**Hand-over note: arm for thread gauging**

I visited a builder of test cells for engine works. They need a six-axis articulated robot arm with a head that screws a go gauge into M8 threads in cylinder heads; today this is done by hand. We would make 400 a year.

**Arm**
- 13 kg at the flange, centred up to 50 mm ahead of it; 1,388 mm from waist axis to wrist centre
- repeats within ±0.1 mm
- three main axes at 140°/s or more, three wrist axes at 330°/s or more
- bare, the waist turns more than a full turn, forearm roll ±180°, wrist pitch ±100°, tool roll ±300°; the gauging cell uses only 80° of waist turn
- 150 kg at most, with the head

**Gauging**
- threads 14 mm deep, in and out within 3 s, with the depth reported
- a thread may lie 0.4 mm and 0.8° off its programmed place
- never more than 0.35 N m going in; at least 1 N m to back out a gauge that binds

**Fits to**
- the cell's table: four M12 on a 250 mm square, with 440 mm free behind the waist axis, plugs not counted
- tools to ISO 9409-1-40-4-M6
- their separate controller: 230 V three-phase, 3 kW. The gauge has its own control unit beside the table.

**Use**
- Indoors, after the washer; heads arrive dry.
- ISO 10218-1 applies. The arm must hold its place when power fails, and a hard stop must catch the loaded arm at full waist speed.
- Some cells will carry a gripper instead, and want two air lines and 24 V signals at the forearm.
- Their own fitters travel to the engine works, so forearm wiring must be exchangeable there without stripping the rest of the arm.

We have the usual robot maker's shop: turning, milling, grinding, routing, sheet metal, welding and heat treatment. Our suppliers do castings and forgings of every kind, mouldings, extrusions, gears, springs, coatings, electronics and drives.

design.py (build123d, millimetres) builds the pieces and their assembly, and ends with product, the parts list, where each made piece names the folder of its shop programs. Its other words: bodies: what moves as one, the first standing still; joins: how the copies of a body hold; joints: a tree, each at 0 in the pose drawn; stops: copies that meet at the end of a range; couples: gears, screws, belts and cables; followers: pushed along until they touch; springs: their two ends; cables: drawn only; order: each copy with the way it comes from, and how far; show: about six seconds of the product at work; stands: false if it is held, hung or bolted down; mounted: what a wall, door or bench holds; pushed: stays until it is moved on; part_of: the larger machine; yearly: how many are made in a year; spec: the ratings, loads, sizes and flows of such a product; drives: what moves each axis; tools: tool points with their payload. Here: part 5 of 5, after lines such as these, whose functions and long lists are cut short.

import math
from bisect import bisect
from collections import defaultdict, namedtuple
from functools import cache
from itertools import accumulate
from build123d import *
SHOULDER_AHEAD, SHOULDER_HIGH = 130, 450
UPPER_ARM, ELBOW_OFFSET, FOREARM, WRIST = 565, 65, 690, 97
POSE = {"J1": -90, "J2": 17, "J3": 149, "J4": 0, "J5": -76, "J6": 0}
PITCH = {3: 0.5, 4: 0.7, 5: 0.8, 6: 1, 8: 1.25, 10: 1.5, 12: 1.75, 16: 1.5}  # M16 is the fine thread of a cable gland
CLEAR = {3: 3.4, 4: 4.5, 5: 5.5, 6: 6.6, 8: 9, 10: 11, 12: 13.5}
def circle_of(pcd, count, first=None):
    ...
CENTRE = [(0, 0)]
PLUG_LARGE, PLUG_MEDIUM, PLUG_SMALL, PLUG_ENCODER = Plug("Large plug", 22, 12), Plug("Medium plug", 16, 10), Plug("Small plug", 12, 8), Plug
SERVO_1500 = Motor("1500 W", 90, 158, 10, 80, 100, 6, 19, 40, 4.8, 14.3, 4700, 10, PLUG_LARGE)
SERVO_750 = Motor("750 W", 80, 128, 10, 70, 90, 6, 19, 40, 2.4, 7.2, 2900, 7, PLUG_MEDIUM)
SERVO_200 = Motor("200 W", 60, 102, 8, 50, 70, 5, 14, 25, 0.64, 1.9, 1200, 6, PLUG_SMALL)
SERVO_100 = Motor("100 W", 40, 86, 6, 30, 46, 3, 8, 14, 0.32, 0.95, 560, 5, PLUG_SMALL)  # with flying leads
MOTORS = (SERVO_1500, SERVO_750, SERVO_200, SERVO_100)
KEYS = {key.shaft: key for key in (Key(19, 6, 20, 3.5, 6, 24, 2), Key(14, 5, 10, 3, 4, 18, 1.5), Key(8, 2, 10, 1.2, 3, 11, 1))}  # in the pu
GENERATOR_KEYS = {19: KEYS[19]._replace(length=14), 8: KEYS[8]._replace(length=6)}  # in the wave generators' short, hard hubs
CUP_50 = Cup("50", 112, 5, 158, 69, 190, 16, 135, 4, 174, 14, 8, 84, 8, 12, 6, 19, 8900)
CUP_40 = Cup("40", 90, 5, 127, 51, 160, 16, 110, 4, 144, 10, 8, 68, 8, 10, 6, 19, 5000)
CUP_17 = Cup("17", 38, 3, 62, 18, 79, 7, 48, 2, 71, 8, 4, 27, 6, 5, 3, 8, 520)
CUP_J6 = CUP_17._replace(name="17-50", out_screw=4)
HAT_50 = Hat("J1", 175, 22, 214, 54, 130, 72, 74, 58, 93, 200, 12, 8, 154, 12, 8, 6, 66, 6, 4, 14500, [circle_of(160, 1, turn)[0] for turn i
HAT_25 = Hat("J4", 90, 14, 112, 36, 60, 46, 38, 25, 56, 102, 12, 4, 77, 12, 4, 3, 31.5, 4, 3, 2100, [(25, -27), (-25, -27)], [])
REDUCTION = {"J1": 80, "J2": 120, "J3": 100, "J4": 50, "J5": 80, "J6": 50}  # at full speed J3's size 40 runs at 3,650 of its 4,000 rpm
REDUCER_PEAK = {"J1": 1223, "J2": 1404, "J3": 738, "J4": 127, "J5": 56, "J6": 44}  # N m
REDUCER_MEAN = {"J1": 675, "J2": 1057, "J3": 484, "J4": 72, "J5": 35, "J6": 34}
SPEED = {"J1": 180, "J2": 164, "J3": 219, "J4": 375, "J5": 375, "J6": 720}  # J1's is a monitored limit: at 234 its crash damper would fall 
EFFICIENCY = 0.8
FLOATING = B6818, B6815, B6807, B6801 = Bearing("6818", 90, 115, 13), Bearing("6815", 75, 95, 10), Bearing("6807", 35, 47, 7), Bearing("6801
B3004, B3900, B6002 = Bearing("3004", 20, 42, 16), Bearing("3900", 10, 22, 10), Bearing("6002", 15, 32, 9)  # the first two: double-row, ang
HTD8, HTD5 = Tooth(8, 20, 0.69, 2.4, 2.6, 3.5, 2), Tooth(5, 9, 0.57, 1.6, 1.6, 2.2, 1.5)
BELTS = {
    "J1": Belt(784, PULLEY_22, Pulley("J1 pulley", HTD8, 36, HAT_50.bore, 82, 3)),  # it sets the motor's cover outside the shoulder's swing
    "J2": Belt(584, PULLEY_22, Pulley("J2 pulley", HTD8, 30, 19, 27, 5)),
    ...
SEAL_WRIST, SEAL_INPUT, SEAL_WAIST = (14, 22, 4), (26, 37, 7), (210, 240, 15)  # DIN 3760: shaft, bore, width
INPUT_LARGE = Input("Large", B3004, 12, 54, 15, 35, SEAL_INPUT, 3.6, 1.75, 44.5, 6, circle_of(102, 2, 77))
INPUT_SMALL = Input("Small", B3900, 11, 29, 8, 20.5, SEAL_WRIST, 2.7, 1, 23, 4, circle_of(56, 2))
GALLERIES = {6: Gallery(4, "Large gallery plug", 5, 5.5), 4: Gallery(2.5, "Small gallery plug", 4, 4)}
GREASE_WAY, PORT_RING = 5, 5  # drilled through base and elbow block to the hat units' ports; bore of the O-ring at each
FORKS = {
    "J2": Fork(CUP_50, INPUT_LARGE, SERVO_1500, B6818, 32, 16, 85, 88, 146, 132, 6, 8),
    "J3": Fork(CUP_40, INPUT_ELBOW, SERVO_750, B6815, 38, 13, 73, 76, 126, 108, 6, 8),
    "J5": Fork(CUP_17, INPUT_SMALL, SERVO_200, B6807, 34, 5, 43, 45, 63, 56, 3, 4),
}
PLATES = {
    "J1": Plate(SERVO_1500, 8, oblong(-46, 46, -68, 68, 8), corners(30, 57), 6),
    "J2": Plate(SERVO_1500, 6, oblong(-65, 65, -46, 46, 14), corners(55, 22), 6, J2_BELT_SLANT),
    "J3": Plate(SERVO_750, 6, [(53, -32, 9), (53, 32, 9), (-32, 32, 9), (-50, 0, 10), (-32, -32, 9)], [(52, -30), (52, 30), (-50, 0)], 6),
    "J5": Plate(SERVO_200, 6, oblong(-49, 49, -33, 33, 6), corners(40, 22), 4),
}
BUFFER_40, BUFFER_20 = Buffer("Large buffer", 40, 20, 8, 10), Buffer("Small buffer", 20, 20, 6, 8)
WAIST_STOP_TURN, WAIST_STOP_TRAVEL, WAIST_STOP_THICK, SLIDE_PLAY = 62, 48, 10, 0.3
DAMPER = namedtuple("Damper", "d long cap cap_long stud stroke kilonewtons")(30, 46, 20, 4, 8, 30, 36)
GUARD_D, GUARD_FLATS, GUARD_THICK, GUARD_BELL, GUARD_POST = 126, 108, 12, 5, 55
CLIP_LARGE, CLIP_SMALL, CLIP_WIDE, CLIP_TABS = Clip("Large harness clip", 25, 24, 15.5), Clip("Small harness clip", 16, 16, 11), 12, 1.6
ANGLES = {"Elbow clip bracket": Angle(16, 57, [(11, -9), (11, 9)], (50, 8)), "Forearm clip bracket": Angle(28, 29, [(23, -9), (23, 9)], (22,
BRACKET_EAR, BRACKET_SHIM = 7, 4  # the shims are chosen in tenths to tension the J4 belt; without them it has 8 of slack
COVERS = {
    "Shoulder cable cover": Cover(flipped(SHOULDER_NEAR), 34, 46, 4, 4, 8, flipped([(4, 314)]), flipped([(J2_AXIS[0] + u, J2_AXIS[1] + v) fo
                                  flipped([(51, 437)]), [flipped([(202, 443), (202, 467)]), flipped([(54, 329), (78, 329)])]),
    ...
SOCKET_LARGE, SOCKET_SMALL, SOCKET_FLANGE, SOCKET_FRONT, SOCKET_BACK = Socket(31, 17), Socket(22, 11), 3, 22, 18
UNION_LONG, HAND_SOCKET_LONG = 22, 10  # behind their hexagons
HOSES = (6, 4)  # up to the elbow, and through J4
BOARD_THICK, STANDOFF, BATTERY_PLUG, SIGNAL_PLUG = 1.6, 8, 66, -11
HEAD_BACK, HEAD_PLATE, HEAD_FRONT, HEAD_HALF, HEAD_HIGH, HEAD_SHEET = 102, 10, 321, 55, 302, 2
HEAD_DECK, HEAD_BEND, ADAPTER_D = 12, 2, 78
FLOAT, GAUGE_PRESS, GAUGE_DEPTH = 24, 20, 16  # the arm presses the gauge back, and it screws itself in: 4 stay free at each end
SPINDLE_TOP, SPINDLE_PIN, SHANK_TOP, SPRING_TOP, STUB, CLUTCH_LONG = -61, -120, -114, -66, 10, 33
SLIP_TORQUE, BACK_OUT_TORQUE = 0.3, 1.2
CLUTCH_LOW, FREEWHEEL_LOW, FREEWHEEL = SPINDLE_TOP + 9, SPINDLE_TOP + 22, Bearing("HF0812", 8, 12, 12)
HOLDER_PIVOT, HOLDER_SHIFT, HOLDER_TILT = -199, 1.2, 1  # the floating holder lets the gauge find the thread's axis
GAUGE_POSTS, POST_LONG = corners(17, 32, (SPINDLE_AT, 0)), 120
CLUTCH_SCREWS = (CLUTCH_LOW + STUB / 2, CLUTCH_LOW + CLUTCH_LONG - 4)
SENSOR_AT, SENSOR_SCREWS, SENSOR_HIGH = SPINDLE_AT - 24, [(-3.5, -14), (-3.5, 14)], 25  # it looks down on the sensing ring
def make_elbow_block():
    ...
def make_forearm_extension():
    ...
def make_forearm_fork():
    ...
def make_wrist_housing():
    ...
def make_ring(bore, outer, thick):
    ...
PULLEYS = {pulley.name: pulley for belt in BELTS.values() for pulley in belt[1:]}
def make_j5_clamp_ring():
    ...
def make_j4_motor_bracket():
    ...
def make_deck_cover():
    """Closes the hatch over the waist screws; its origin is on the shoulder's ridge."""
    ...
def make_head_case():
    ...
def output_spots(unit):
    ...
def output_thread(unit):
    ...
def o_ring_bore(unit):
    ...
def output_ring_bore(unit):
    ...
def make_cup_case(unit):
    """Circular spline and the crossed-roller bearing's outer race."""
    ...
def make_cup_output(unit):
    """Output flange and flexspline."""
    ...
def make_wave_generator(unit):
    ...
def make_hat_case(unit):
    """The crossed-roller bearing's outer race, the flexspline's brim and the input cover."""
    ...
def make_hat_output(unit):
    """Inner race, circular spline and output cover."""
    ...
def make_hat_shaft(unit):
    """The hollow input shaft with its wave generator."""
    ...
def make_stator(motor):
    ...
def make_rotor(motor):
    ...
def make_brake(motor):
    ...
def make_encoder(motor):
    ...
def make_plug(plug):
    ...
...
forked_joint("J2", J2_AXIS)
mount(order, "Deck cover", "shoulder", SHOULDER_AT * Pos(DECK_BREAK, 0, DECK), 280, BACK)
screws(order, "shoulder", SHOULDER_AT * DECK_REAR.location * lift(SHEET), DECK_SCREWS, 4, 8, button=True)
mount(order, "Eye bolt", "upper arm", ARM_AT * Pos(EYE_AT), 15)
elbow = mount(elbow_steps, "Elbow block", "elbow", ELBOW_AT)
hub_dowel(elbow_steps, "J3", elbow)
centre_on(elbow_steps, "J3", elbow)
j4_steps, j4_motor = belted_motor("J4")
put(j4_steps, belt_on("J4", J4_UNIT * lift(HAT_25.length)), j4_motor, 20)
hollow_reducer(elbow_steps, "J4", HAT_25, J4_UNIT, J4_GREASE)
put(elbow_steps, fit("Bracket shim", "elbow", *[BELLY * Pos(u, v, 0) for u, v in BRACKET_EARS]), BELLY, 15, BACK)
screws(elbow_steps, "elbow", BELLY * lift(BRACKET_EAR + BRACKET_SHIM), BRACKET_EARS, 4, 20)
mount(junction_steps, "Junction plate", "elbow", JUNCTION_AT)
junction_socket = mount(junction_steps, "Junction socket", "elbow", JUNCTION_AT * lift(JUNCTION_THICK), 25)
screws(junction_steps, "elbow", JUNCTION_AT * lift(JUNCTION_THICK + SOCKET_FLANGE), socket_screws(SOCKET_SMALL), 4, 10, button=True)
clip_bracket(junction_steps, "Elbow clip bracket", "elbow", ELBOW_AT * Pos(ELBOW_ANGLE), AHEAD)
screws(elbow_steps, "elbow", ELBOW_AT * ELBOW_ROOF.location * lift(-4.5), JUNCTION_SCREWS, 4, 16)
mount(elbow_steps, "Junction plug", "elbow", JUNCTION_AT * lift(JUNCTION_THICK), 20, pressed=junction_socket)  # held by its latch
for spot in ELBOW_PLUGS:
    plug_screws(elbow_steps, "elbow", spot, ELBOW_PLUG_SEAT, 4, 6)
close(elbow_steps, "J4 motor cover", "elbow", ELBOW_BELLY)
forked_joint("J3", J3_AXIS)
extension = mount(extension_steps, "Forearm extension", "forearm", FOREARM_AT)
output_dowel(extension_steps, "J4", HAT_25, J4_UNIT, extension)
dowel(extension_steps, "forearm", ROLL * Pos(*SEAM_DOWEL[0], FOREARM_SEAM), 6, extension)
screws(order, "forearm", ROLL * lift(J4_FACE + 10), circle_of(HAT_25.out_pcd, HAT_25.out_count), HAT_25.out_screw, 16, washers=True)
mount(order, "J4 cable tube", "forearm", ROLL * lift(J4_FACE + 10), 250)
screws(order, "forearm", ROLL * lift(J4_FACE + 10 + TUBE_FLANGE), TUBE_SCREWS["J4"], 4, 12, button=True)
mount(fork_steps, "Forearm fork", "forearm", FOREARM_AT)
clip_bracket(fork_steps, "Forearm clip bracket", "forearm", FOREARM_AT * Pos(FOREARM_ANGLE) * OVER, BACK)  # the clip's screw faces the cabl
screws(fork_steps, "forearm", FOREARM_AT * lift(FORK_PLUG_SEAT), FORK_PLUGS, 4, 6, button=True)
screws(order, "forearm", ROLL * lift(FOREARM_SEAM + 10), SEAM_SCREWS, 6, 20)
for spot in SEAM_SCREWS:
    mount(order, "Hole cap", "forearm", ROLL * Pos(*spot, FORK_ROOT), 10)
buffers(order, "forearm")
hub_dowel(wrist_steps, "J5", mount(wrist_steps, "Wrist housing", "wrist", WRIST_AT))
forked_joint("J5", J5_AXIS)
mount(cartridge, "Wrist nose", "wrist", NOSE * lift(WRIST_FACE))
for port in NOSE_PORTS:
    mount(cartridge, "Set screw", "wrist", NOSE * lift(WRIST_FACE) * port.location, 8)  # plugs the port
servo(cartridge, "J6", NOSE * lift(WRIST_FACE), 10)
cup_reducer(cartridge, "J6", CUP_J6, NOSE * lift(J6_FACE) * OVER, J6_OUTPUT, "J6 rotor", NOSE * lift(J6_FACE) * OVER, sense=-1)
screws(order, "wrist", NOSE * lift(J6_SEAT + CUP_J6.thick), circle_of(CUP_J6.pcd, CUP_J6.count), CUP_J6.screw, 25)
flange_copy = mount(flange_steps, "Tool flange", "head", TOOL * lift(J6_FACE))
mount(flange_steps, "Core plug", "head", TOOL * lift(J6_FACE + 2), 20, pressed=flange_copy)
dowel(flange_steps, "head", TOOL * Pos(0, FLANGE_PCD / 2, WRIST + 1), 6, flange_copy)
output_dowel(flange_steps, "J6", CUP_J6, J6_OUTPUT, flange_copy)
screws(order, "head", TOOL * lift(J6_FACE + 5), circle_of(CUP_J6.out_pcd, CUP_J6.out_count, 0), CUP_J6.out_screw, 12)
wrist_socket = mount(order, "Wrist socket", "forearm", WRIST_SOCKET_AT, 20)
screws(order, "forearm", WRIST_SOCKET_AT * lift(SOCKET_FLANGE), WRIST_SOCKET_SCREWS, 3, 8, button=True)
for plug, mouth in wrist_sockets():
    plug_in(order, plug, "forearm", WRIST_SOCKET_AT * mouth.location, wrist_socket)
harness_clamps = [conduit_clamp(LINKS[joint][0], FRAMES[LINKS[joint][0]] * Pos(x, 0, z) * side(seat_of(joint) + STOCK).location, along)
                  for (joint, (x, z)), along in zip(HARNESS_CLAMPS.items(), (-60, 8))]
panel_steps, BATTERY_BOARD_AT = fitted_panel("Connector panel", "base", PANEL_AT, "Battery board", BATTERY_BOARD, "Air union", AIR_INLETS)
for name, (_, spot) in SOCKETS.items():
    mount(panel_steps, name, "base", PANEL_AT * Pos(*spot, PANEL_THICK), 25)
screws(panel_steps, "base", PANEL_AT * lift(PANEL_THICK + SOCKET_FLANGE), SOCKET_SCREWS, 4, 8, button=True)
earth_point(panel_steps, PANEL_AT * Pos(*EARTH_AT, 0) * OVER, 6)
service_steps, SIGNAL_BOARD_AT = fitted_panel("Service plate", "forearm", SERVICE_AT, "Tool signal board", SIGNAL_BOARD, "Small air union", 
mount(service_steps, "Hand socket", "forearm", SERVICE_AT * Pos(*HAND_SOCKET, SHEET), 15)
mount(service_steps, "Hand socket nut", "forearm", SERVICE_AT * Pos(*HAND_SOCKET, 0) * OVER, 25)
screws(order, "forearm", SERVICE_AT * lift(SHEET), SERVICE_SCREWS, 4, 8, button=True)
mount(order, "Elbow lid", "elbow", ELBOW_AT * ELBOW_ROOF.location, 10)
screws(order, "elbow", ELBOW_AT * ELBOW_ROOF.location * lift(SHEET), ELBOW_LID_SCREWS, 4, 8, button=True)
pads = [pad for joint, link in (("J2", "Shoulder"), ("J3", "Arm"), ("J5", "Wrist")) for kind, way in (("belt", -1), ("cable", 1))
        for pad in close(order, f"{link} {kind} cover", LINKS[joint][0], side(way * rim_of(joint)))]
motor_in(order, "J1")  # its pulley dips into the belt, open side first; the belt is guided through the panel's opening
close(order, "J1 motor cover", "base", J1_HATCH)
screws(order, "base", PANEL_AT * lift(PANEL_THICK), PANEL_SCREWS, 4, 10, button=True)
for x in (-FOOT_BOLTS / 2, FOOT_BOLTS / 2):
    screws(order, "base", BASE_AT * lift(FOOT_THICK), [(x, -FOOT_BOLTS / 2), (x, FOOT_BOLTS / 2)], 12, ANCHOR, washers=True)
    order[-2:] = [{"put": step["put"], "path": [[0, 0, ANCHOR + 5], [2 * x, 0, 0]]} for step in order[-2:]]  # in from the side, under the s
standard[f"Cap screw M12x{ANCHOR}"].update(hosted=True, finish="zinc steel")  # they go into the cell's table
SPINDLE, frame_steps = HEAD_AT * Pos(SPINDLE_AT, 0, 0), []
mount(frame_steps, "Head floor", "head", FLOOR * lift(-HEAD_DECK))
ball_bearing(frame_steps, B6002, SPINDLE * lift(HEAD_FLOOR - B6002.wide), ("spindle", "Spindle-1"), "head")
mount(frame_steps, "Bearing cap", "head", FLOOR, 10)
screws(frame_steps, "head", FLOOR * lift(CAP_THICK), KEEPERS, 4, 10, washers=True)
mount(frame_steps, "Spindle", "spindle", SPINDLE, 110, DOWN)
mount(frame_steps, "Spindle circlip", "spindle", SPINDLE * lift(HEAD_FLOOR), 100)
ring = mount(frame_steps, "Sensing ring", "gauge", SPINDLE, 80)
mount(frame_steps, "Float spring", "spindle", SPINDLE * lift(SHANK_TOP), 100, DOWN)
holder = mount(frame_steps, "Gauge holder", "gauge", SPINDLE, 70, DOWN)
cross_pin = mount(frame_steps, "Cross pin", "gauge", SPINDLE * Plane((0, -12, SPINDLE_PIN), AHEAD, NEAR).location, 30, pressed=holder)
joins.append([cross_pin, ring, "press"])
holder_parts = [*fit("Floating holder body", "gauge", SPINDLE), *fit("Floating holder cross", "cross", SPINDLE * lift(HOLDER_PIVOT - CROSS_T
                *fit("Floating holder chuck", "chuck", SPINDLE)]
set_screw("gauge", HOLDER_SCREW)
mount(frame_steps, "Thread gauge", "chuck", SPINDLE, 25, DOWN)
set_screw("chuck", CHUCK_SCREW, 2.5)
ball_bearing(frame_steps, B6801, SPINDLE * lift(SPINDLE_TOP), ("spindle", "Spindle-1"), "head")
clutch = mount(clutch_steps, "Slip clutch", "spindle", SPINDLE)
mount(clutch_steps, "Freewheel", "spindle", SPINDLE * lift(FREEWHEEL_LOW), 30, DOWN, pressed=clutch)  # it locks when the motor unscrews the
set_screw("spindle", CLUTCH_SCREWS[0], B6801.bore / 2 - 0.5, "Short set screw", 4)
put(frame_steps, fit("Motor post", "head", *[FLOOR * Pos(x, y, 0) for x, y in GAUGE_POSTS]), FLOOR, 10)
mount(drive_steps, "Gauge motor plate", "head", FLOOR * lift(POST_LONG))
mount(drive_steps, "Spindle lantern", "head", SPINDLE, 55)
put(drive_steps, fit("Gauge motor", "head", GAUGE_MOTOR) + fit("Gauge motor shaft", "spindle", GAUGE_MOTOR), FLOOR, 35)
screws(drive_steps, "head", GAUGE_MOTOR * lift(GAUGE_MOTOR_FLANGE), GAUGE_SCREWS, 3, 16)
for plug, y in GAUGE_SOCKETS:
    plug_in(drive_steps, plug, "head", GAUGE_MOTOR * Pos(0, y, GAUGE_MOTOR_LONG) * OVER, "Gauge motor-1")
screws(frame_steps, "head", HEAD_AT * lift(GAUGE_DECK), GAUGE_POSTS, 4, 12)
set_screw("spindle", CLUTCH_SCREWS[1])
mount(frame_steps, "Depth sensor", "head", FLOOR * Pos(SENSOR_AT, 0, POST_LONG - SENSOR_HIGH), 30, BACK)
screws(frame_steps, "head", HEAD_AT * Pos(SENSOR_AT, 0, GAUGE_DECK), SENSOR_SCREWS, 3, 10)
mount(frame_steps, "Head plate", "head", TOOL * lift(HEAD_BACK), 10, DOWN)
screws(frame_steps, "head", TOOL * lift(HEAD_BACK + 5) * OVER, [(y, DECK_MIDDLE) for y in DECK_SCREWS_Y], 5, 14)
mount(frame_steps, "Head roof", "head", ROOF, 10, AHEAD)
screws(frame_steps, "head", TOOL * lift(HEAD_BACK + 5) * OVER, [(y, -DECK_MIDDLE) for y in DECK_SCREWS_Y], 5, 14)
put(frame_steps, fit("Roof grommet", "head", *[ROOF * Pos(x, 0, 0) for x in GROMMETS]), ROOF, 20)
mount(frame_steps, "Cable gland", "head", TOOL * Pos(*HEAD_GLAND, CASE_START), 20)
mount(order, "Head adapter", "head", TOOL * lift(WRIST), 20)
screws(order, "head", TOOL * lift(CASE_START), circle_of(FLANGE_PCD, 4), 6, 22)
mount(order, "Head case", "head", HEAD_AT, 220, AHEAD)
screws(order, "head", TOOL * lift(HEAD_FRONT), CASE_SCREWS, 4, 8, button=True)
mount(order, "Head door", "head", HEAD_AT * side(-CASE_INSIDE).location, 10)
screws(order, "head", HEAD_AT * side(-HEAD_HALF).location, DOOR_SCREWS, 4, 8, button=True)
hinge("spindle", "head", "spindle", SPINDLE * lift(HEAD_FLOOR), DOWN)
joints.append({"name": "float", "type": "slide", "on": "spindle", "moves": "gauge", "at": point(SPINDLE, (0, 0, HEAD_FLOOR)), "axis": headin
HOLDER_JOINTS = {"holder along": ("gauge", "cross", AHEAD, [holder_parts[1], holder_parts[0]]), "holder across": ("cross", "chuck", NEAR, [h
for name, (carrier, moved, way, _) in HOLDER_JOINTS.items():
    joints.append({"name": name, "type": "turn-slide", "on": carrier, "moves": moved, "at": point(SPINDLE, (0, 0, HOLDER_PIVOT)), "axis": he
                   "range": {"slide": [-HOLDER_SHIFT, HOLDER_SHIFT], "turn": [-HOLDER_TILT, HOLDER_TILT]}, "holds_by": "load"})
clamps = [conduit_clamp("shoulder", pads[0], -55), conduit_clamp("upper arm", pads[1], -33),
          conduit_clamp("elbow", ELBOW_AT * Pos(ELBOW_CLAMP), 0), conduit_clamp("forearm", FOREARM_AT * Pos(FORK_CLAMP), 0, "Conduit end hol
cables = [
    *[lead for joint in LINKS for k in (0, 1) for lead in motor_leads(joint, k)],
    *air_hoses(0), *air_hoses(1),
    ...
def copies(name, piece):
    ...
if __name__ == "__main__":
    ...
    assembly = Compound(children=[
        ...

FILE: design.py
        *copies("Brake 1500 W", make_brake(SERVO_1500)),  # Brake 1500 W
        *copies("Encoder 1500 W", make_encoder(SERVO_1500)),  # Encoder 1500 W
        *copies("Cap screw M6x16", make_screw(6, 16)),  # Cap screw M6x16
        *copies("Large plug", make_plug(PLUG_LARGE)),  # Large plug
        *copies("Encoder plug", make_plug(PLUG_ENCODER)),  # Encoder plug
        *copies("Large motor pulley", make_large_motor_pulley()),  # Large motor pulley
        *copies("Washer M6", make_ring(*WASHERS[6])),  # Washer M6
        *copies("J2 belt", make_belt(BELTS["J2"])),  # J2 belt
        *copies("Deck cover", make_deck_cover()),  # Deck cover
        *copies("Eye bolt", make_eye_bolt()),  # Eye bolt
        *copies("Elbow block", make_elbow_block()),  # Elbow block
        *copies("J4 motor bracket", make_j4_motor_bracket()),  # J4 motor bracket
        *copies("Stator 200 W", make_stator(SERVO_200)),  # Stator 200 W
        *copies("Rotor 200 W", make_rotor(SERVO_200)),  # Rotor 200 W
        *copies("Brake 200 W", make_brake(SERVO_200)),  # Brake 200 W
        *copies("Encoder 200 W", make_encoder(SERVO_200)),  # Encoder 200 W
        *copies("Key 5x10", make_key(KEYS[14])),  # Key 5x10
        *copies("Small plug", make_plug(PLUG_SMALL)),  # Small plug
        *copies("Small motor pulley", make_small_motor_pulley()),  # Small motor pulley
        *copies("End washer M4", make_end_washer(14)),  # End washer M4
        *copies("J4 belt", make_belt(BELTS["J4"])),  # J4 belt
        *copies("J4 reducer case", make_hat_case(HAT_25)),  # J4 reducer case
        *copies("J4 reducer output", make_hat_output(HAT_25)),  # J4 reducer output
        *copies("J4 hollow wave generator", make_hat_shaft(HAT_25)),  # J4 hollow wave generator
        *copies("J4 pulley", make_j4_pulley()),  # J4 pulley
        *copies("Cap screw M3x20", make_screw(3, 20)),  # Cap screw M3x20
        *copies("Dowel 3x10", make_pin(3, 10)),  # Dowel 3x10
        *copies("Cap screw M4x30", make_screw(4, 30)),  # Cap screw M4x30
        *copies("Bracket shim", make_ring(4.1, 8, BRACKET_SHIM)),  # Bracket shim
        *copies("Cap screw M4x20", make_screw(4, 20)),  # Cap screw M4x20
        *copies("Junction plate", make_junction_plate()),  # Junction plate
        *copies("Junction socket", make_panel_socket(SOCKET_SMALL)),  # Junction socket
        *copies("Elbow clip bracket", make_elbow_clip_bracket()),  # Elbow clip bracket
        *copies("Clinch nut", make_clinch_nut()),  # Clinch nut
        *copies("Small harness clip", make_harness_clip(CLIP_SMALL)),  # Small harness clip
        *copies("Cap screw M4x16", make_screw(4, 16)),  # Cap screw M4x16
        *copies("Junction plug", make_junction_plug()),  # Junction plug
        *copies("Button screw M4x6", make_screw(4, 6, button=True)),  # Button screw M4x6
        *copies("J4 motor cover", make_j4_motor_cover()),  # J4 motor cover
        *copies("Cap screw M3x10", make_screw(3, 10)),  # Cap screw M3x10
        *copies("J3 input housing", make_j3_input_housing()),  # J3 input housing
        *copies("Large gallery plug", make_gallery_plug(GALLERIES[6])),  # Large gallery plug
        *copies("J3 input shaft", make_j3_input_shaft()),  # J3 input shaft
        *copies("J3 pulley", make_j3_pulley()),  # J3 pulley
        *copies("O-ring 115x2", make_o_ring(115)),  # O-ring 115x2
        *copies("Size 40 reducer case", make_cup_case(CUP_40)),  # Size 40 reducer case
        *copies("Size 40 flexspline", make_cup_output(CUP_40)),  # Size 40 flexspline
        *copies("Size 40 wave generator", make_wave_generator(CUP_40)),  # Size 40 wave generator
        *copies("J3 clamp ring", make_j3_clamp_ring()),  # J3 clamp ring
        *copies("Cap screw M10x35", make_screw(10, 35)),  # Cap screw M10x35
        *copies("J3 trunnion", make_j3_trunnion()),  # J3 trunnion
        *copies("Bearing 6815 inner ring", make_race(B6815, inner=True)),  # Bearing 6815 inner ring
        *copies("Bearing 6815 outer ring", make_race(B6815, inner=False)),  # Bearing 6815 outer ring
        *copies("J3 cover post", make_spacer(post_length("J3"))),  # J3 cover post
        *copies("J3 motor plate", make_j3_motor_plate()),  # J3 motor plate
        *copies("Stator 750 W", make_stator(SERVO_750)),  # Stator 750 W
        *copies("Rotor 750 W", make_rotor(SERVO_750)),  # Rotor 750 W
        *copies("Brake 750 W", make_brake(SERVO_750)),  # Brake 750 W
        *copies("Encoder 750 W", make_encoder(SERVO_750)),  # Encoder 750 W
        *copies("Medium plug", make_plug(PLUG_MEDIUM)),  # Medium plug
        *copies("J3 belt", make_belt(BELTS["J3"])),  # J3 belt
        *copies("Forearm extension", make_forearm_extension()),  # Forearm extension
        *copies("J4 cable tube", make_j4_cable_tube()),  # J4 cable tube
        *copies("Forearm fork", make_forearm_fork()),  # Forearm fork
        *copies("Forearm clip bracket", make_forearm_clip_bracket()),  # Forearm clip bracket
        *copies("Hole cap", make_hole_cap()),  # Hole cap
        *copies("Wrist housing", make_wrist_housing()),  # Wrist housing
        *copies("J5 input housing", make_j5_input_housing()),  # J5 input housing
        *copies("Small gallery plug", make_gallery_plug(GALLERIES[4])),  # Small gallery plug
        *copies("Bearing 3900 inner ring", make_race(B3900, inner=True)),  # Bearing 3900 inner ring
        *copies("Bearing 3900 outer ring", make_race(B3900, inner=False)),  # Bearing 3900 outer ring
        *copies("Small circlip", make_circlip(INPUT_SMALL)),  # Small circlip
        *copies("Wrist seal", make_lip_seal(*SEAL_WRIST)),  # Wrist seal
        *copies("Small grease nipple", make_grease_nipple(INPUT_SMALL.port)),  # Small grease nipple
        *copies("Button screw M4x4", make_screw(4, 4, button=True)),  # Button screw M4x4
        *copies("J5 input shaft", make_j5_input_shaft()),  # J5 input shaft
        *copies("Key 2x10", make_key(KEYS[8])),  # Key 2x10
        *copies("J5 pulley", make_j5_pulley()),  # J5 pulley
        *copies("End washer M3", make_end_washer(8)),  # End washer M3
        *copies("Button screw M3x8", make_screw(3, 8, button=True)),  # Button screw M3x8
        *copies("Key 2x6", make_key(GENERATOR_KEYS[8])),  # Key 2x6
        *copies("O-ring 53x2", make_o_ring(53)),  # O-ring 53x2
        *copies("Size 17 reducer case", make_cup_case(CUP_17)),  # Size 17 reducer case
        *copies("Size 17 flexspline", make_cup_output(CUP_17)),  # Size 17 flexspline
        *copies("Size 17 wave generator", make_wave_generator(CUP_17)),  # Size 17 wave generator
        *copies("O-ring 16x2", make_o_ring(16)),  # O-ring 16x2
        *copies("J5 clamp ring", make_j5_clamp_ring()),  # J5 clamp ring
        *copies("J5 trunnion", make_j5_trunnion()),  # J5 trunnion
        *copies("Bearing 6807 inner ring", make_race(B6807, inner=True)),  # Bearing 6807 inner ring
        *copies("Bearing 6807 outer ring", make_race(B6807, inner=False)),  # Bearing 6807 outer ring
        *copies("J5 motor plate", make_j5_motor_plate()),  # J5 motor plate
        *copies("Cap screw M5x14", make_screw(5, 14)),  # Cap screw M5x14
        *copies("J5 belt", make_belt(BELTS["J5"])),  # J5 belt
        *copies("Wrist nose", make_wrist_nose()),  # Wrist nose
        *copies("Set screw", make_pin(4, 6, start=-6)),  # Set screw
        *copies("Stator 100 W", make_stator(SERVO_100)),  # Stator 100 W
        *copies("Rotor 100 W", make_rotor(SERVO_100)),  # Rotor 100 W
        *copies("Brake 100 W", make_brake(SERVO_100)),  # Brake 100 W
        *copies("Encoder 100 W", make_encoder(SERVO_100)),  # Encoder 100 W
        *copies("Size 17-50 reducer case", make_cup_case(CUP_J6)),  # Size 17-50 reducer case
        *copies("Size 17-50 flexspline", make_cup_output(CUP_J6)),  # Size 17-50 flexspline
        *copies("Size 17-50 wave generator", make_wave_generator(CUP_J6)),  # Size 17-50 wave generator
        *copies("Cap screw M4x25", make_screw(4, 25)),  # Cap screw M4x25
        *copies("Tool flange", make_tool_flange()),  # Tool flange
        *copies("Core plug", make_core_plug()),  # Core plug
        *copies("Cap screw M4x12", make_screw(4, 12)),  # Cap screw M4x12
        *copies("Wrist socket", make_wrist_socket()),  # Wrist socket
        *copies("Connector panel", make_connector_panel()),  # Connector panel
        *copies("Standoff", make_ring(3, 4.2, STANDOFF)),  # Standoff
        *copies("Air union", make_air_union(HOSES[0])),  # Air union
        *copies("Union nut", make_hexagon(18, 6, bore=(12, 0, 6))),  # Union nut
        *copies("Battery board", make_battery_board()),  # Battery board
        *copies("Button screw M3x6", make_screw(3, 6, button=True)),  # Button screw M3x6
        *copies("Power socket", make_panel_socket(SOCKET_LARGE)),  # Power socket
        *copies("Signal socket", make_panel_socket(SOCKET_SMALL)),  # Signal socket
        *copies("Service plate", make_service_plate()),  # Service plate
        *copies("Small air union", make_air_union(HOSES[1])),  # Small air union
        *copies("Tool signal board", make_tool_signal_board()),  # Tool signal board
        *copies("Hand socket", make_hexagon(10, 2.5, (8, -HAND_SOCKET_LONG, 0), bore=(6, -3, 2.5))),  # Hand socket
        *copies("Hand socket nut", make_hexagon(10, 3, bore=(8, 0, 3))),  # Hand socket nut
        *copies("Elbow lid", make_elbow_lid()),  # Elbow lid
        *copies("Shoulder belt cover", make_shoulder_belt_cover()),  # Shoulder belt cover
        *copies("Shoulder cable cover", make_shoulder_cable_cover()),  # Shoulder cable cover
        *copies("Arm belt cover", make_arm_belt_cover()),  # Arm belt cover
        *copies("Arm cable cover", make_arm_cable_cover()),  # Arm cable cover
        *copies("Wrist belt cover", make_wrist_belt_cover()),  # Wrist belt cover
        *copies("Cap screw M3x16", make_screw(3, 16)),  # Cap screw M3x16
        *copies("Wrist cable cover", make_wrist_cable_cover()),  # Wrist cable cover
        *copies("J1 motor plate", make_j1_motor_plate()),  # J1 motor plate
        *copies("J1 motor cover", make_j1_motor_cover()),  # J1 motor cover
        *copies("Cap screw M4x50", make_screw(4, 50)),  # Cap screw M4x50
        *copies("Washer M12", make_ring(*WASHERS[12])),  # Washer M12
        *copies("Cap screw M12x50", make_screw(12, 50)),  # Cap screw M12x50
        *copies("Head floor", make_head_floor()),  # Head floor
        *copies("Bearing 6002 inner ring", make_race(B6002, inner=True)),  # Bearing 6002 inner ring
        *copies("Bearing 6002 outer ring", make_race(B6002, inner=False)),  # Bearing 6002 outer ring
        *copies("Bearing cap", make_bearing_cap()),  # Bearing cap
        *copies("Cap screw M4x10", make_screw(4, 10)),  # Cap screw M4x10
        *copies("Spindle", make_spindle()),  # Spindle
        *copies("Spindle circlip", make_spindle_circlip()),  # Spindle circlip
        *copies("Sensing ring", make_sensing_ring()),  # Sensing ring
        *copies("Float spring", make_float_spring()),  # Float spring
        *copies("Gauge holder", make_gauge_holder()),  # Gauge holder
        *copies("Cross pin", make_pin(3, 24)),  # Cross pin
        *copies("Floating holder body", make_floating_body()),  # Floating holder body
        *copies("Floating holder cross", make_ring(CROSS_BORE, CROSS_D, CROSS_THICK)),  # Floating holder cross
        *copies("Floating holder chuck", make_floating_chuck()),  # Floating holder chuck
        *copies("Thread gauge", make_thread_gauge()),  # Thread gauge
        *copies("Bearing 6801 inner ring", make_race(B6801, inner=True)),  # Bearing 6801 inner ring
        *copies("Bearing 6801 outer ring", make_race(B6801, inner=False)),  # Bearing 6801 outer ring
        *copies("Slip clutch", make_slip_clutch()),  # Slip clutch
        *copies("Freewheel", make_ring(*FREEWHEEL[1:])),  # Freewheel
        *copies("Short set screw", make_pin(4, 4, start=-4)),  # Short set screw
        *copies("Motor post", make_spacer(POST_LONG)),  # Motor post
        *copies("Gauge motor plate", make_gauge_motor_plate()),  # Gauge motor plate
        *copies("Spindle lantern", make_spindle_lantern()),  # Spindle lantern
        *copies("Gauge motor", make_gauge_motor()),  # Gauge motor
        *copies("Gauge motor shaft", make_gauge_motor_shaft()),  # Gauge motor shaft
        *copies("Depth sensor", make_depth_sensor()),  # Depth sensor
        *copies("Head plate", make_head_plate()),  # Head plate
        *copies("Head roof", make_head_roof()),  # Head roof
        *copies("Roof grommet", make_grommet(HEAD_DECK)),  # Roof grommet
        *copies("Cable gland", make_cable_gland()),  # Cable gland
        *copies("Head adapter", make_head_adapter()),  # Head adapter
        *copies("Cap screw M6x22", make_screw(6, 22)),  # Cap screw M6x22
        *copies("Head case", make_head_case()),  # Head case
        *copies("Head door", make_head_door()),  # Head door
        *copies("Conduit end holder", make_conduit_clamp(end=True)),  # Conduit end holder
    ])

# ================================================================ the product
GREY, GREEN, CAST, ALUMINIUM = "#c2cbd3 paint", "#177a69 paint", "aluminium A356", "aluminium 6061-T6"
STEEL_PULLEYS = [name for name, pulley in PULLEYS.items() if pulley.tooth is HTD8 and pulley.bore in KEYS]  # their keys bear up to 45 MPa, reversing
# The links are solution-treated and aged to T6 at the foundry, between casting and machining; their routes leave that step out
MADE = {
    **dict.fromkeys(["Base", "Shoulder", "Upper arm", "Elbow block", "Forearm extension", "Forearm fork", "Wrist housing", *COVERS], (CAST, GREY)),
    **dict.fromkeys([*PULLEYS, *(f"{joint} input housing" for joint in FORKS), "J4 motor bracket", "Junction plate", "Head adapter", "Spindle lantern"], (ALUMINIUM, "anodised aluminium")),
    **dict.fromkeys([*STEEL_PULLEYS, "J2 clamp ring", "J3 clamp ring", "J2 bearing liner", "Centring pin", "Seal sleeve"], ("steel C45", "blackened steel")),
    **dict.fromkeys(["Waist dog", "Waist stop slide"], ("alloy steel 42CrMo4", "blackened steel")),
    **dict.fromkeys(["Waist stop plate", "J5 clamp ring"], ("steel C45", "zinc steel")), **dict.fromkeys(ANGLES, ("steel DC01", "zinc steel")),
    **dict.fromkeys([f"{joint} {piece}" for joint in FORKS for piece in ("input shaft", "trunnion")] + ["Gauge holder"], ("steel C45", "blackened steel")),
    **dict.fromkeys([*(f"{joint} motor plate" for joint in PLATES), "Gauge motor plate", "Bearing cap", "J1 belt keeper"], ("mild steel S235", "zinc steel")),
    **dict.fromkeys(["Bottom plate", "Elbow lid", "Service plate", "Deck cover"], ("steel DC01", GREY)), "Connector panel": ("mild steel S235", GREY),
    **dict.fromkeys(["J1 cable tube", "J4 cable tube", "J1 harness guard"], ("acetal (POM)", "white plastic")),
    **dict.fromkeys(["Tool flange", "Spindle"], ("steel C45", "nickel")), "Sensing ring": ("steel C45", "zinc steel"),
    "Wrist nose": (ALUMINIUM, GREY), "Head plate": (ALUMINIUM, "black paint"), "Head floor": (ALUMINIUM, GREEN), "Head roof": (ALUMINIUM, GREEN),
    **dict.fromkeys(["Head case", "Head door"], ("aluminium 5052-H32", GREEN)),
    "Float spring": ("spring steel", "steel"), "Battery board": ("FR4", "green plastic"), "Tool signal board": ("FR4", "green plastic"),
}


def thread(d, low, high, spots=CENTRE, male=False, pitch=None):
    return [{"male": male, "d": d, "pitch": pitch or PITCH[d], "from": [u, v, low], "to": [u, v, high]} for u, v in spots]


def cross_threads(outside, inside, heights):
    return [{"male": False, "d": 4, "pitch": PITCH[4], "from": [-outside, 0, z], "to": [-inside, 0, z]} for z in heights]


def bought(name, material, finish, grams, threads=None, **more):
    return {"bought": name, "material": material, "finish": finish, "grams": round(grams, 1), **({"threads": threads} if threads else {}), **more}

def catalogue():
    pieces = dict(standard)
    for motor in MOTORS:
        name, key = f"AC servo motor 230 V {motor.name} {motor.torque} N m, with shaft seal, 24 V brake and absolute encoder", KEYS[motor.shaft]
        pieces[f"Stator {motor.name}"] = bought(name, "steel", "black paint", 0.55 * motor.grams)
        pieces[f"Rotor {motor.name}"] = bought(name, "steel", "steel", 0.22 * motor.grams, thread(key.screw, motor.reach, motor.reach - 2.5 * key.screw))
        pieces[f"Brake {motor.name}"] = bought(name, "steel", "dark grey paint", 0.2 * motor.grams)
        pieces[f"Encoder {motor.name}"] = bought(name, "PBT-GF30", "black plastic", 0.03 * motor.grams)
    for unit in (CUP_50, CUP_40, CUP_17, CUP_J6):
        name = f"strain wave reducer, cup type, size {unit.name}, with crossed-roller output bearing and seal"
        pieces[f"Size {unit.name} reducer case"] = bought(name, "steel", "steel", 0.68 * unit.grams)
        pieces[f"Size {unit.name} flexspline"] = bought(name, "steel", "steel", 0.2 * unit.grams, thread(unit.out_screw, 0, output_thread(unit), output_spots(unit)))
        pieces[f"Size {unit.name} wave generator"] = bought(name, "steel", "steel", 0.12 * unit.grams)
        for bore in (o_ring_bore(unit), output_ring_bore(unit)):
            pieces[f"O-ring {bore}x2"] = {"bought": f"ORING {bore}x2", "material": "rubber NBR"}
    for unit, size in ((HAT_50, 50), (HAT_25, 25)):
        name = f"strain wave reducer, hollow hat type, size {size}, with crossed-roller output bearing and seals"
        pieces[f"{unit.name} reducer case"] = bought(name, "steel", "steel", 0.4 * unit.grams, thread(4, unit.spigot_end, unit.spigot_end - 8, unit.posts))
        pieces[f"{unit.name} reducer output"] = bought(name, "steel", "steel", 0.4 * unit.grams, thread(unit.out_screw, 0, output_thread(unit), output_spots(unit)))
        pieces[f"{unit.name} hollow wave generator"] = bought(name, "steel", "steel", 0.2 * unit.grams, thread(unit.in_screw, unit.length, unit.length - 10, circle_of(unit.in_pcd, unit.in_count)))
    for bearing, grams in ((B6818, 280), (B6815, 150), (B6807, 28), (B6801, 6), (B3004, 90), (B3900, 17), (B6002, 0)):
        for ring, share in (("inner", 0.35), ("outer", 0.65)):
            sealed = bought(f"ball bearing {bearing.name}-2RS {bearing.bore}x{bearing.outer}x{bearing.wide}", "bearing steel 100Cr6", "steel", share * grams)
            pieces[f"Bearing {bearing.name} {ring} ring"] = sealed if grams else {"bought": f"BEARING {bearing.name}"}
    for joint, belt in BELTS.items():
        tooth = belt.small.tooth
        pieces[f"{joint} belt"] = bought(f"toothed belt HTD {belt.length}-{tooth.pitch}M-{tooth.wide}", "rubber CR", "black rubber", belt.length * tooth.wide * tooth.pitch / 1400)
    for key in (*KEYS.values(), *GENERATOR_KEYS.values()):
        pieces[f"Key {key.width}x{key.length}"] = bought(f"parallel key DIN 6885 A {key.width}x{key.width}x{key.length}", "steel C45", "steel", key.width ** 2 * key.length / 140)
        pieces[f"End washer M{key.screw}"] = bought(f"shaft end washer {CLEAR[key.screw]}x{key.washer}x{key.washer_thick}", "steel", "zinc steel", key.washer ** 2 * key.washer_thick / 175)
    for kind in (INPUT_LARGE, INPUT_SMALL):
        pieces[f"{kind.name} circlip"] = bought(f"circlip DIN 472 {kind.bearing.outer}x{kind.clip}", "spring steel", "blackened steel", kind.bearing.outer ** 2 / 360, flexible=True)
    for name, length in (("J2 cover post", post_length("J2")), ("J3 cover post", post_length("J3")), ("Motor post", POST_LONG), ("Guard post", GUARD_POST)):
        pieces[name] = bought(f"hexagon spacer M4 x {length:g}, male and female", "steel", "zinc steel", 0.3 * length, thread(4, 0, -6, male=True) + thread(4, length, length - 11))
    for gallery in GALLERIES.values():
        pieces[gallery.plug] = bought(f"ball expander sealing plug {gallery.plug_d}x{gallery.plug_long}", "steel", "zinc steel", gallery.plug_d ** 2 * gallery.plug_long / 170)
    for clip in (CLIP_LARGE, CLIP_SMALL):
        pieces[clip.name] = bought(f"rubber-lined clip DIN 3016 {clip.bore}x{CLIP_WIDE}", "steel", "black rubber", 0.55 * clip.bore)
    for buffer in (BUFFER_40, BUFFER_20):
        pieces[buffer.name] = bought(f"polyurethane stop buffer {buffer.d}x{buffer.high}, 90 Shore A, with a steel stud M{buffer.stud}", "TPU", "dark grey plastic",
                                     buffer.d ** 2 / 35, thread(buffer.stud, 0, -buffer.stud_long, male=True))
    for name, seal, grams in (("Waist seal", SEAL_WAIST, 200), ("Input seal", SEAL_INPUT, 6), ("Wrist seal", SEAL_WRIST, 2)):
        pieces[name] = bought("shaft seal DIN 3760 A {}x{}x{}".format(*seal), "rubber NBR", "black rubber", grams)
    for name, d in (("Grease nipple", INPUT_LARGE.port), ("Small grease nipple", INPUT_SMALL.port)):
        pieces[name] = bought(f"grease nipple M{d}, head to DIN 71412 A", "steel", "zinc steel", d / 2, thread(d, 0, -nipple_thread(d), male=True))
    for name, hose in zip(("Air union", "Small air union"), HOSES):
        pieces[name] = bought(f"push-in bulkhead union for {hose} mm hose", "brass C360", "nickel", 14, thread(12, 0, -UNION_LONG, male=True, pitch=1))
    for part, grams, heights in (("body", 38, [HOLDER_SCREW]), ("cross", 5, []), ("chuck", 40, [CHUCK_SCREW])):
        pieces[f"Floating holder {part}"] = bought(f"floating tool holder, {HOLDER_SHIFT} mm and {HOLDER_TILT} degree each way, self-centring, for {BACK_OUT_TORQUE} N m", "steel", "blackened steel", grams,
                                                   cross_threads(9, 3 if part == "chuck" else 4, heights))
    return pieces | {
        "Dowel 6x16": {"bought": "ISO2338 6x16"}, "Dowel 3x10": {"bought": "ISO2338 3x10"},
        "Cross pin": bought("coiled spring pin ISO 8750 3x24", "spring steel", "steel", 1),  # drawn solid and as fitted, 0.2 under its free size
        "Set screw": {"bought": "ISO4026 M4x6"}, "Short set screw": {"bought": "ISO4026 M4x4"},
        "Clinch nut": {"bought": "CLINCH M4"}, "Standoff": {"bought": f"STANDOFF M3x{STANDOFF}"}, "Union nut": {"bought": "ISO4035 M12x1"},
        f"O-ring {PORT_RING}x2": {"bought": f"ORING {PORT_RING}x2", "material": "rubber NBR"},
        "Crash damper": bought(f"one-shot crash damper {DAMPER.d}x{DAMPER.long}, {DAMPER.kilonewtons} kN over {DAMPER.stroke} mm, with a stud M{DAMPER.stud}", "aluminium", "aluminium", 58,
                               thread(DAMPER.stud, 0, -DAMPER.stud, male=True)),
        "Hand socket": bought("keyed panel socket M8, 6 poles, 30 V 1.5 A", "brass C360", "nickel", 5, thread(8, 0, -HAND_SOCKET_LONG, male=True, pitch=0.5)),
        "Hand socket nut": bought("panel nut M8x0.5", "brass C360", "nickel", 1, thread(8, 0, 3, pitch=0.5)),
        "Bracket shim": bought(f"stack of shim washers DIN 988 4x8, {BRACKET_SHIM} high", "steel", "steel", 1.2),
        "Core plug": bought("core plug DIN 443 12", "steel", "zinc steel", 1.4),
        "Large plug": bought("keyed motor plug, 250 V 35 A, 4 power and 2 brake poles", "PBT-GF30 V0", "black plastic", 22),
        "Medium plug": bought("keyed motor plug, 250 V 16 A, 4 power and 2 brake poles", "PBT-GF30 V0", "black plastic", 10),
        "Small plug": bought("keyed motor plug, 250 V 5 A, 6 poles", "PBT-GF30 V0", "black plastic", 5),
        "Encoder plug": bought("keyed signal plug, 30 V 1 A, 7 poles", "PBT-GF30 V0", "white plastic", 3),
        "Wrist socket": bought("keyed twin socket for a 250 V 5 A motor plug and a signal plug", "PBT-GF30 V0", "black plastic", 12),
        "Junction socket": bought("keyed modular panel socket, 250 V 10 A, 12 power and 25 signal poles, 2 air ways", "PBT-GF30 V0", "dark grey plastic", 50),
        "Junction plug": bought("keyed modular plug, 250 V 10 A, 12 power and 25 signal poles, 2 air ways", "PBT-GF30 V0", "dark grey plastic", 45),
        "Power socket": bought("keyed panel socket CN1, 250 V 40 A on 8 poles and 16 A on 28, with earth", "zinc", "dark grey paint", 220),
        "Signal socket": bought("keyed panel socket CN2, 50 poles, 50 V 3 A", "zinc", "dark grey paint", 100),
        "Earth lug": bought("earth ring terminal M4", "copper", "tin", 0.4),
        "Toothed washer": bought("serrated lock washer DIN 6798 A 4.3", "spring steel", "zinc steel", 0.2),
        "Eye bolt": bought("eye bolt M6", "steel", "zinc steel", 14, thread(6, 0, -9, male=True)),
        "Hole cap": bought("blind grommet for an 11 mm hole", "rubber EPDM", "grey rubber", 0.7),
        "Conduit clamp": bought("hinged conduit holder for 30 mm conduit", "PA6", "black plastic", 16),
        "Roof grommet": bought("cable grommet 14x20x12", "rubber EPDM", "black rubber", 4),
        "Conduit end holder": bought("hinged end holder for 30 mm conduit, with a cable gland", "PA6", "black plastic", 34),
        "Cable gland": bought("cable gland M16x1.5 for 5 to 10 mm", "PA6", "black plastic", 7, thread(16, 0, -HEAD_PLATE, male=True)),
        "Spindle circlip": bought("circlip DIN 471 15x1", "spring steel", "blackened steel", 0.7, flexible=True),
        "Slip clutch": bought(f"friction slip coupling, bores {FREEWHEEL.bore} and {B6801.bore} mm, set to {SLIP_TORQUE} N m", "steel", "steel", 55,
                              cross_threads(10, B6801.bore / 2, CLUTCH_SCREWS[:1]) + cross_threads(10, FREEWHEEL.bore / 2, CLUTCH_SCREWS[1:])),
        "Freewheel": bought("drawn cup roller clutch {} {}x{}x{}, one way, 3.15 N m".format(*FREEWHEEL), "bearing steel 100Cr6", "steel", 3.5),
        "Gauge motor": bought("servo gear motor 48 V 100 W with 5:1 planetary gear, hardened shaft and encoder", "steel", "black paint", 700),
        "Gauge motor shaft": bought("servo gear motor 48 V 100 W with 5:1 planetary gear, hardened shaft and encoder", "steel", "steel", 20),
        "Depth sensor": bought("laser distance sensor 24 V, 45 to 85 mm", "zinc", "blue paint", 50, thread(3, SENSOR_HIGH, SENSOR_HIGH - 8, SENSOR_SCREWS)),
        "Thread gauge": bought("go thread plug gauge M8 6H", "tool steel O1", "steel", 11),
    }


def drive(joint):
    """What motor, belt and reducer give at the joint, within what the reducer bears; a hat unit's ratio is one more than its name."""
    motor = DRIVEN_BY[joint]
    ratio = (REDUCTION[joint] + (joint in ("J1", "J4"))) * (BELTS[joint].large.teeth / BELTS[joint].small.teeth if joint in BELTS else 1)
    return {"joint": joint, "by": motors[joint][1][:2], "rated": round(min(motor.torque * ratio * EFFICIENCY, REDUCER_MEAN[joint]), 1),
            "peak": round(min(motor.peak * ratio * EFFICIENCY, REDUCER_PEAK[joint])), "speed": SPEED[joint], "brake": True}


def reach_to(ahead, up):
    """Joint moves that shift the head by so much and keep it upright."""
    centre = (SHOULDER_AT.inverse() * WRIST_AT).position
    x, z, forearm = centre.X + ahead - SHOULDER_AHEAD, centre.Z + up - SHOULDER_HIGH, math.hypot(FOREARM, ELBOW_OFFSET)
    bend = math.acos((x * x + z * z - UPPER_ARM ** 2 - forearm ** 2) / (2 * UPPER_ARM * forearm))
    j2 = math.degrees(math.atan2(x, z) - math.atan2(forearm * math.sin(bend), UPPER_ARM + forearm * math.cos(bend))) - POSE["J2"]
    j3 = math.degrees(bend + math.atan2(ELBOW_OFFSET, FOREARM)) - POSE["J3"]
    return {"J2": round(j2, 2), "J3": round(j3, 2), "J5": round(-j2 - j3, 2)}


product = {
    "name": "Six-axis robot arm with thread-gauging head",
    "yearly": 400,
    "pieces": {name: {"folder": name.lower().replace(" ", "_"), "material": material, "finish": finish} for name, (material, finish) in MADE.items()} | catalogue(),
    "bodies": dict(bodies),
    "joins": joins,
    "joints": joints,
    "couples": couples,
    "drives": [*map(drive, LINKS), {"joint": "spindle", "by": ["Gauge motor-1", "Gauge motor shaft-1"], "rated": SLIP_TORQUE, "peak": BACK_OUT_TORQUE, "speed": 3600}],
    "tools": [{"on": "Tool flange-1", "at": point(HEAD_AT, (WRIST, 0, 0)), "payload_kg": 13}],
    "stops": [{"joint": "float", "at": end, "between": ["Cross pin-1", "Spindle-1"]} for end in (0, FLOAT)]
             + [{"joint": "waist stop", "at": way * WAIST_STOP_TRAVEL, "between": [damper, base]} for way, damper in dampers.items()]
             + [{"joint": f"{name}.{move}", "at": way * end, "between": pair}
                for name, (*_, pair) in HOLDER_JOINTS.items() for move, end in (("slide", HOLDER_SHIFT), ("turn", HOLDER_TILT)) for way in (-1, 1)],
    "followers": [{"joint": "waist stop", "between": [stop_slide, dog], "pushed": True}],
    "springs": [{"copy": "Float spring-1", "from": ["gauge", point(SPINDLE, (0, 0, SHANK_TOP))], "to": ["spindle", point(SPINDLE, (0, 0, SPRING_TOP))]}],
    "cables": cables,
    "order": order,
    "show": [
        {"move": reach_to(90, 60), "seconds": 0.6},
        {"move": reach_to(90, 0), "seconds": 0.4},
        {"move": {**reach_to(90, -GAUGE_PRESS), "float": GAUGE_PRESS}, "seconds": 0.3},
        {"move": {"spindle": 360 * GAUGE_DEPTH / PITCH[8], "float": GAUGE_PRESS - GAUGE_DEPTH}, "seconds": 1.3, "steady": True},
        {"move": {"spindle": 0, "float": GAUGE_PRESS}, "seconds": 1.3, "steady": True},
        {"move": {**reach_to(90, 140), "float": 0}, "seconds": 0.5},
        {"move": {**reach_to(220, 330), "J1": 90, "J4": 40, "J6": -70}, "seconds": 1.4},
        {"move": {**reach_to(0, 90), "J1": 0, "J4": 0, "J6": 0}, "seconds": 1.4},
        {"move": reach_to(0, 0), "seconds": 0.5},
    ],
    "stands": False,
    "mounted": ["Base-1"],
    "part_of": "thread-gauging cell",
    "spec": {"grams": 135000, "volts": 230, "watts": 3000, "mates": [["Tool flange-1", "PCD 40"], ["Base-1", "holes 250"]]},  # 130 kg, and an estimate of 5 kg for the head
}
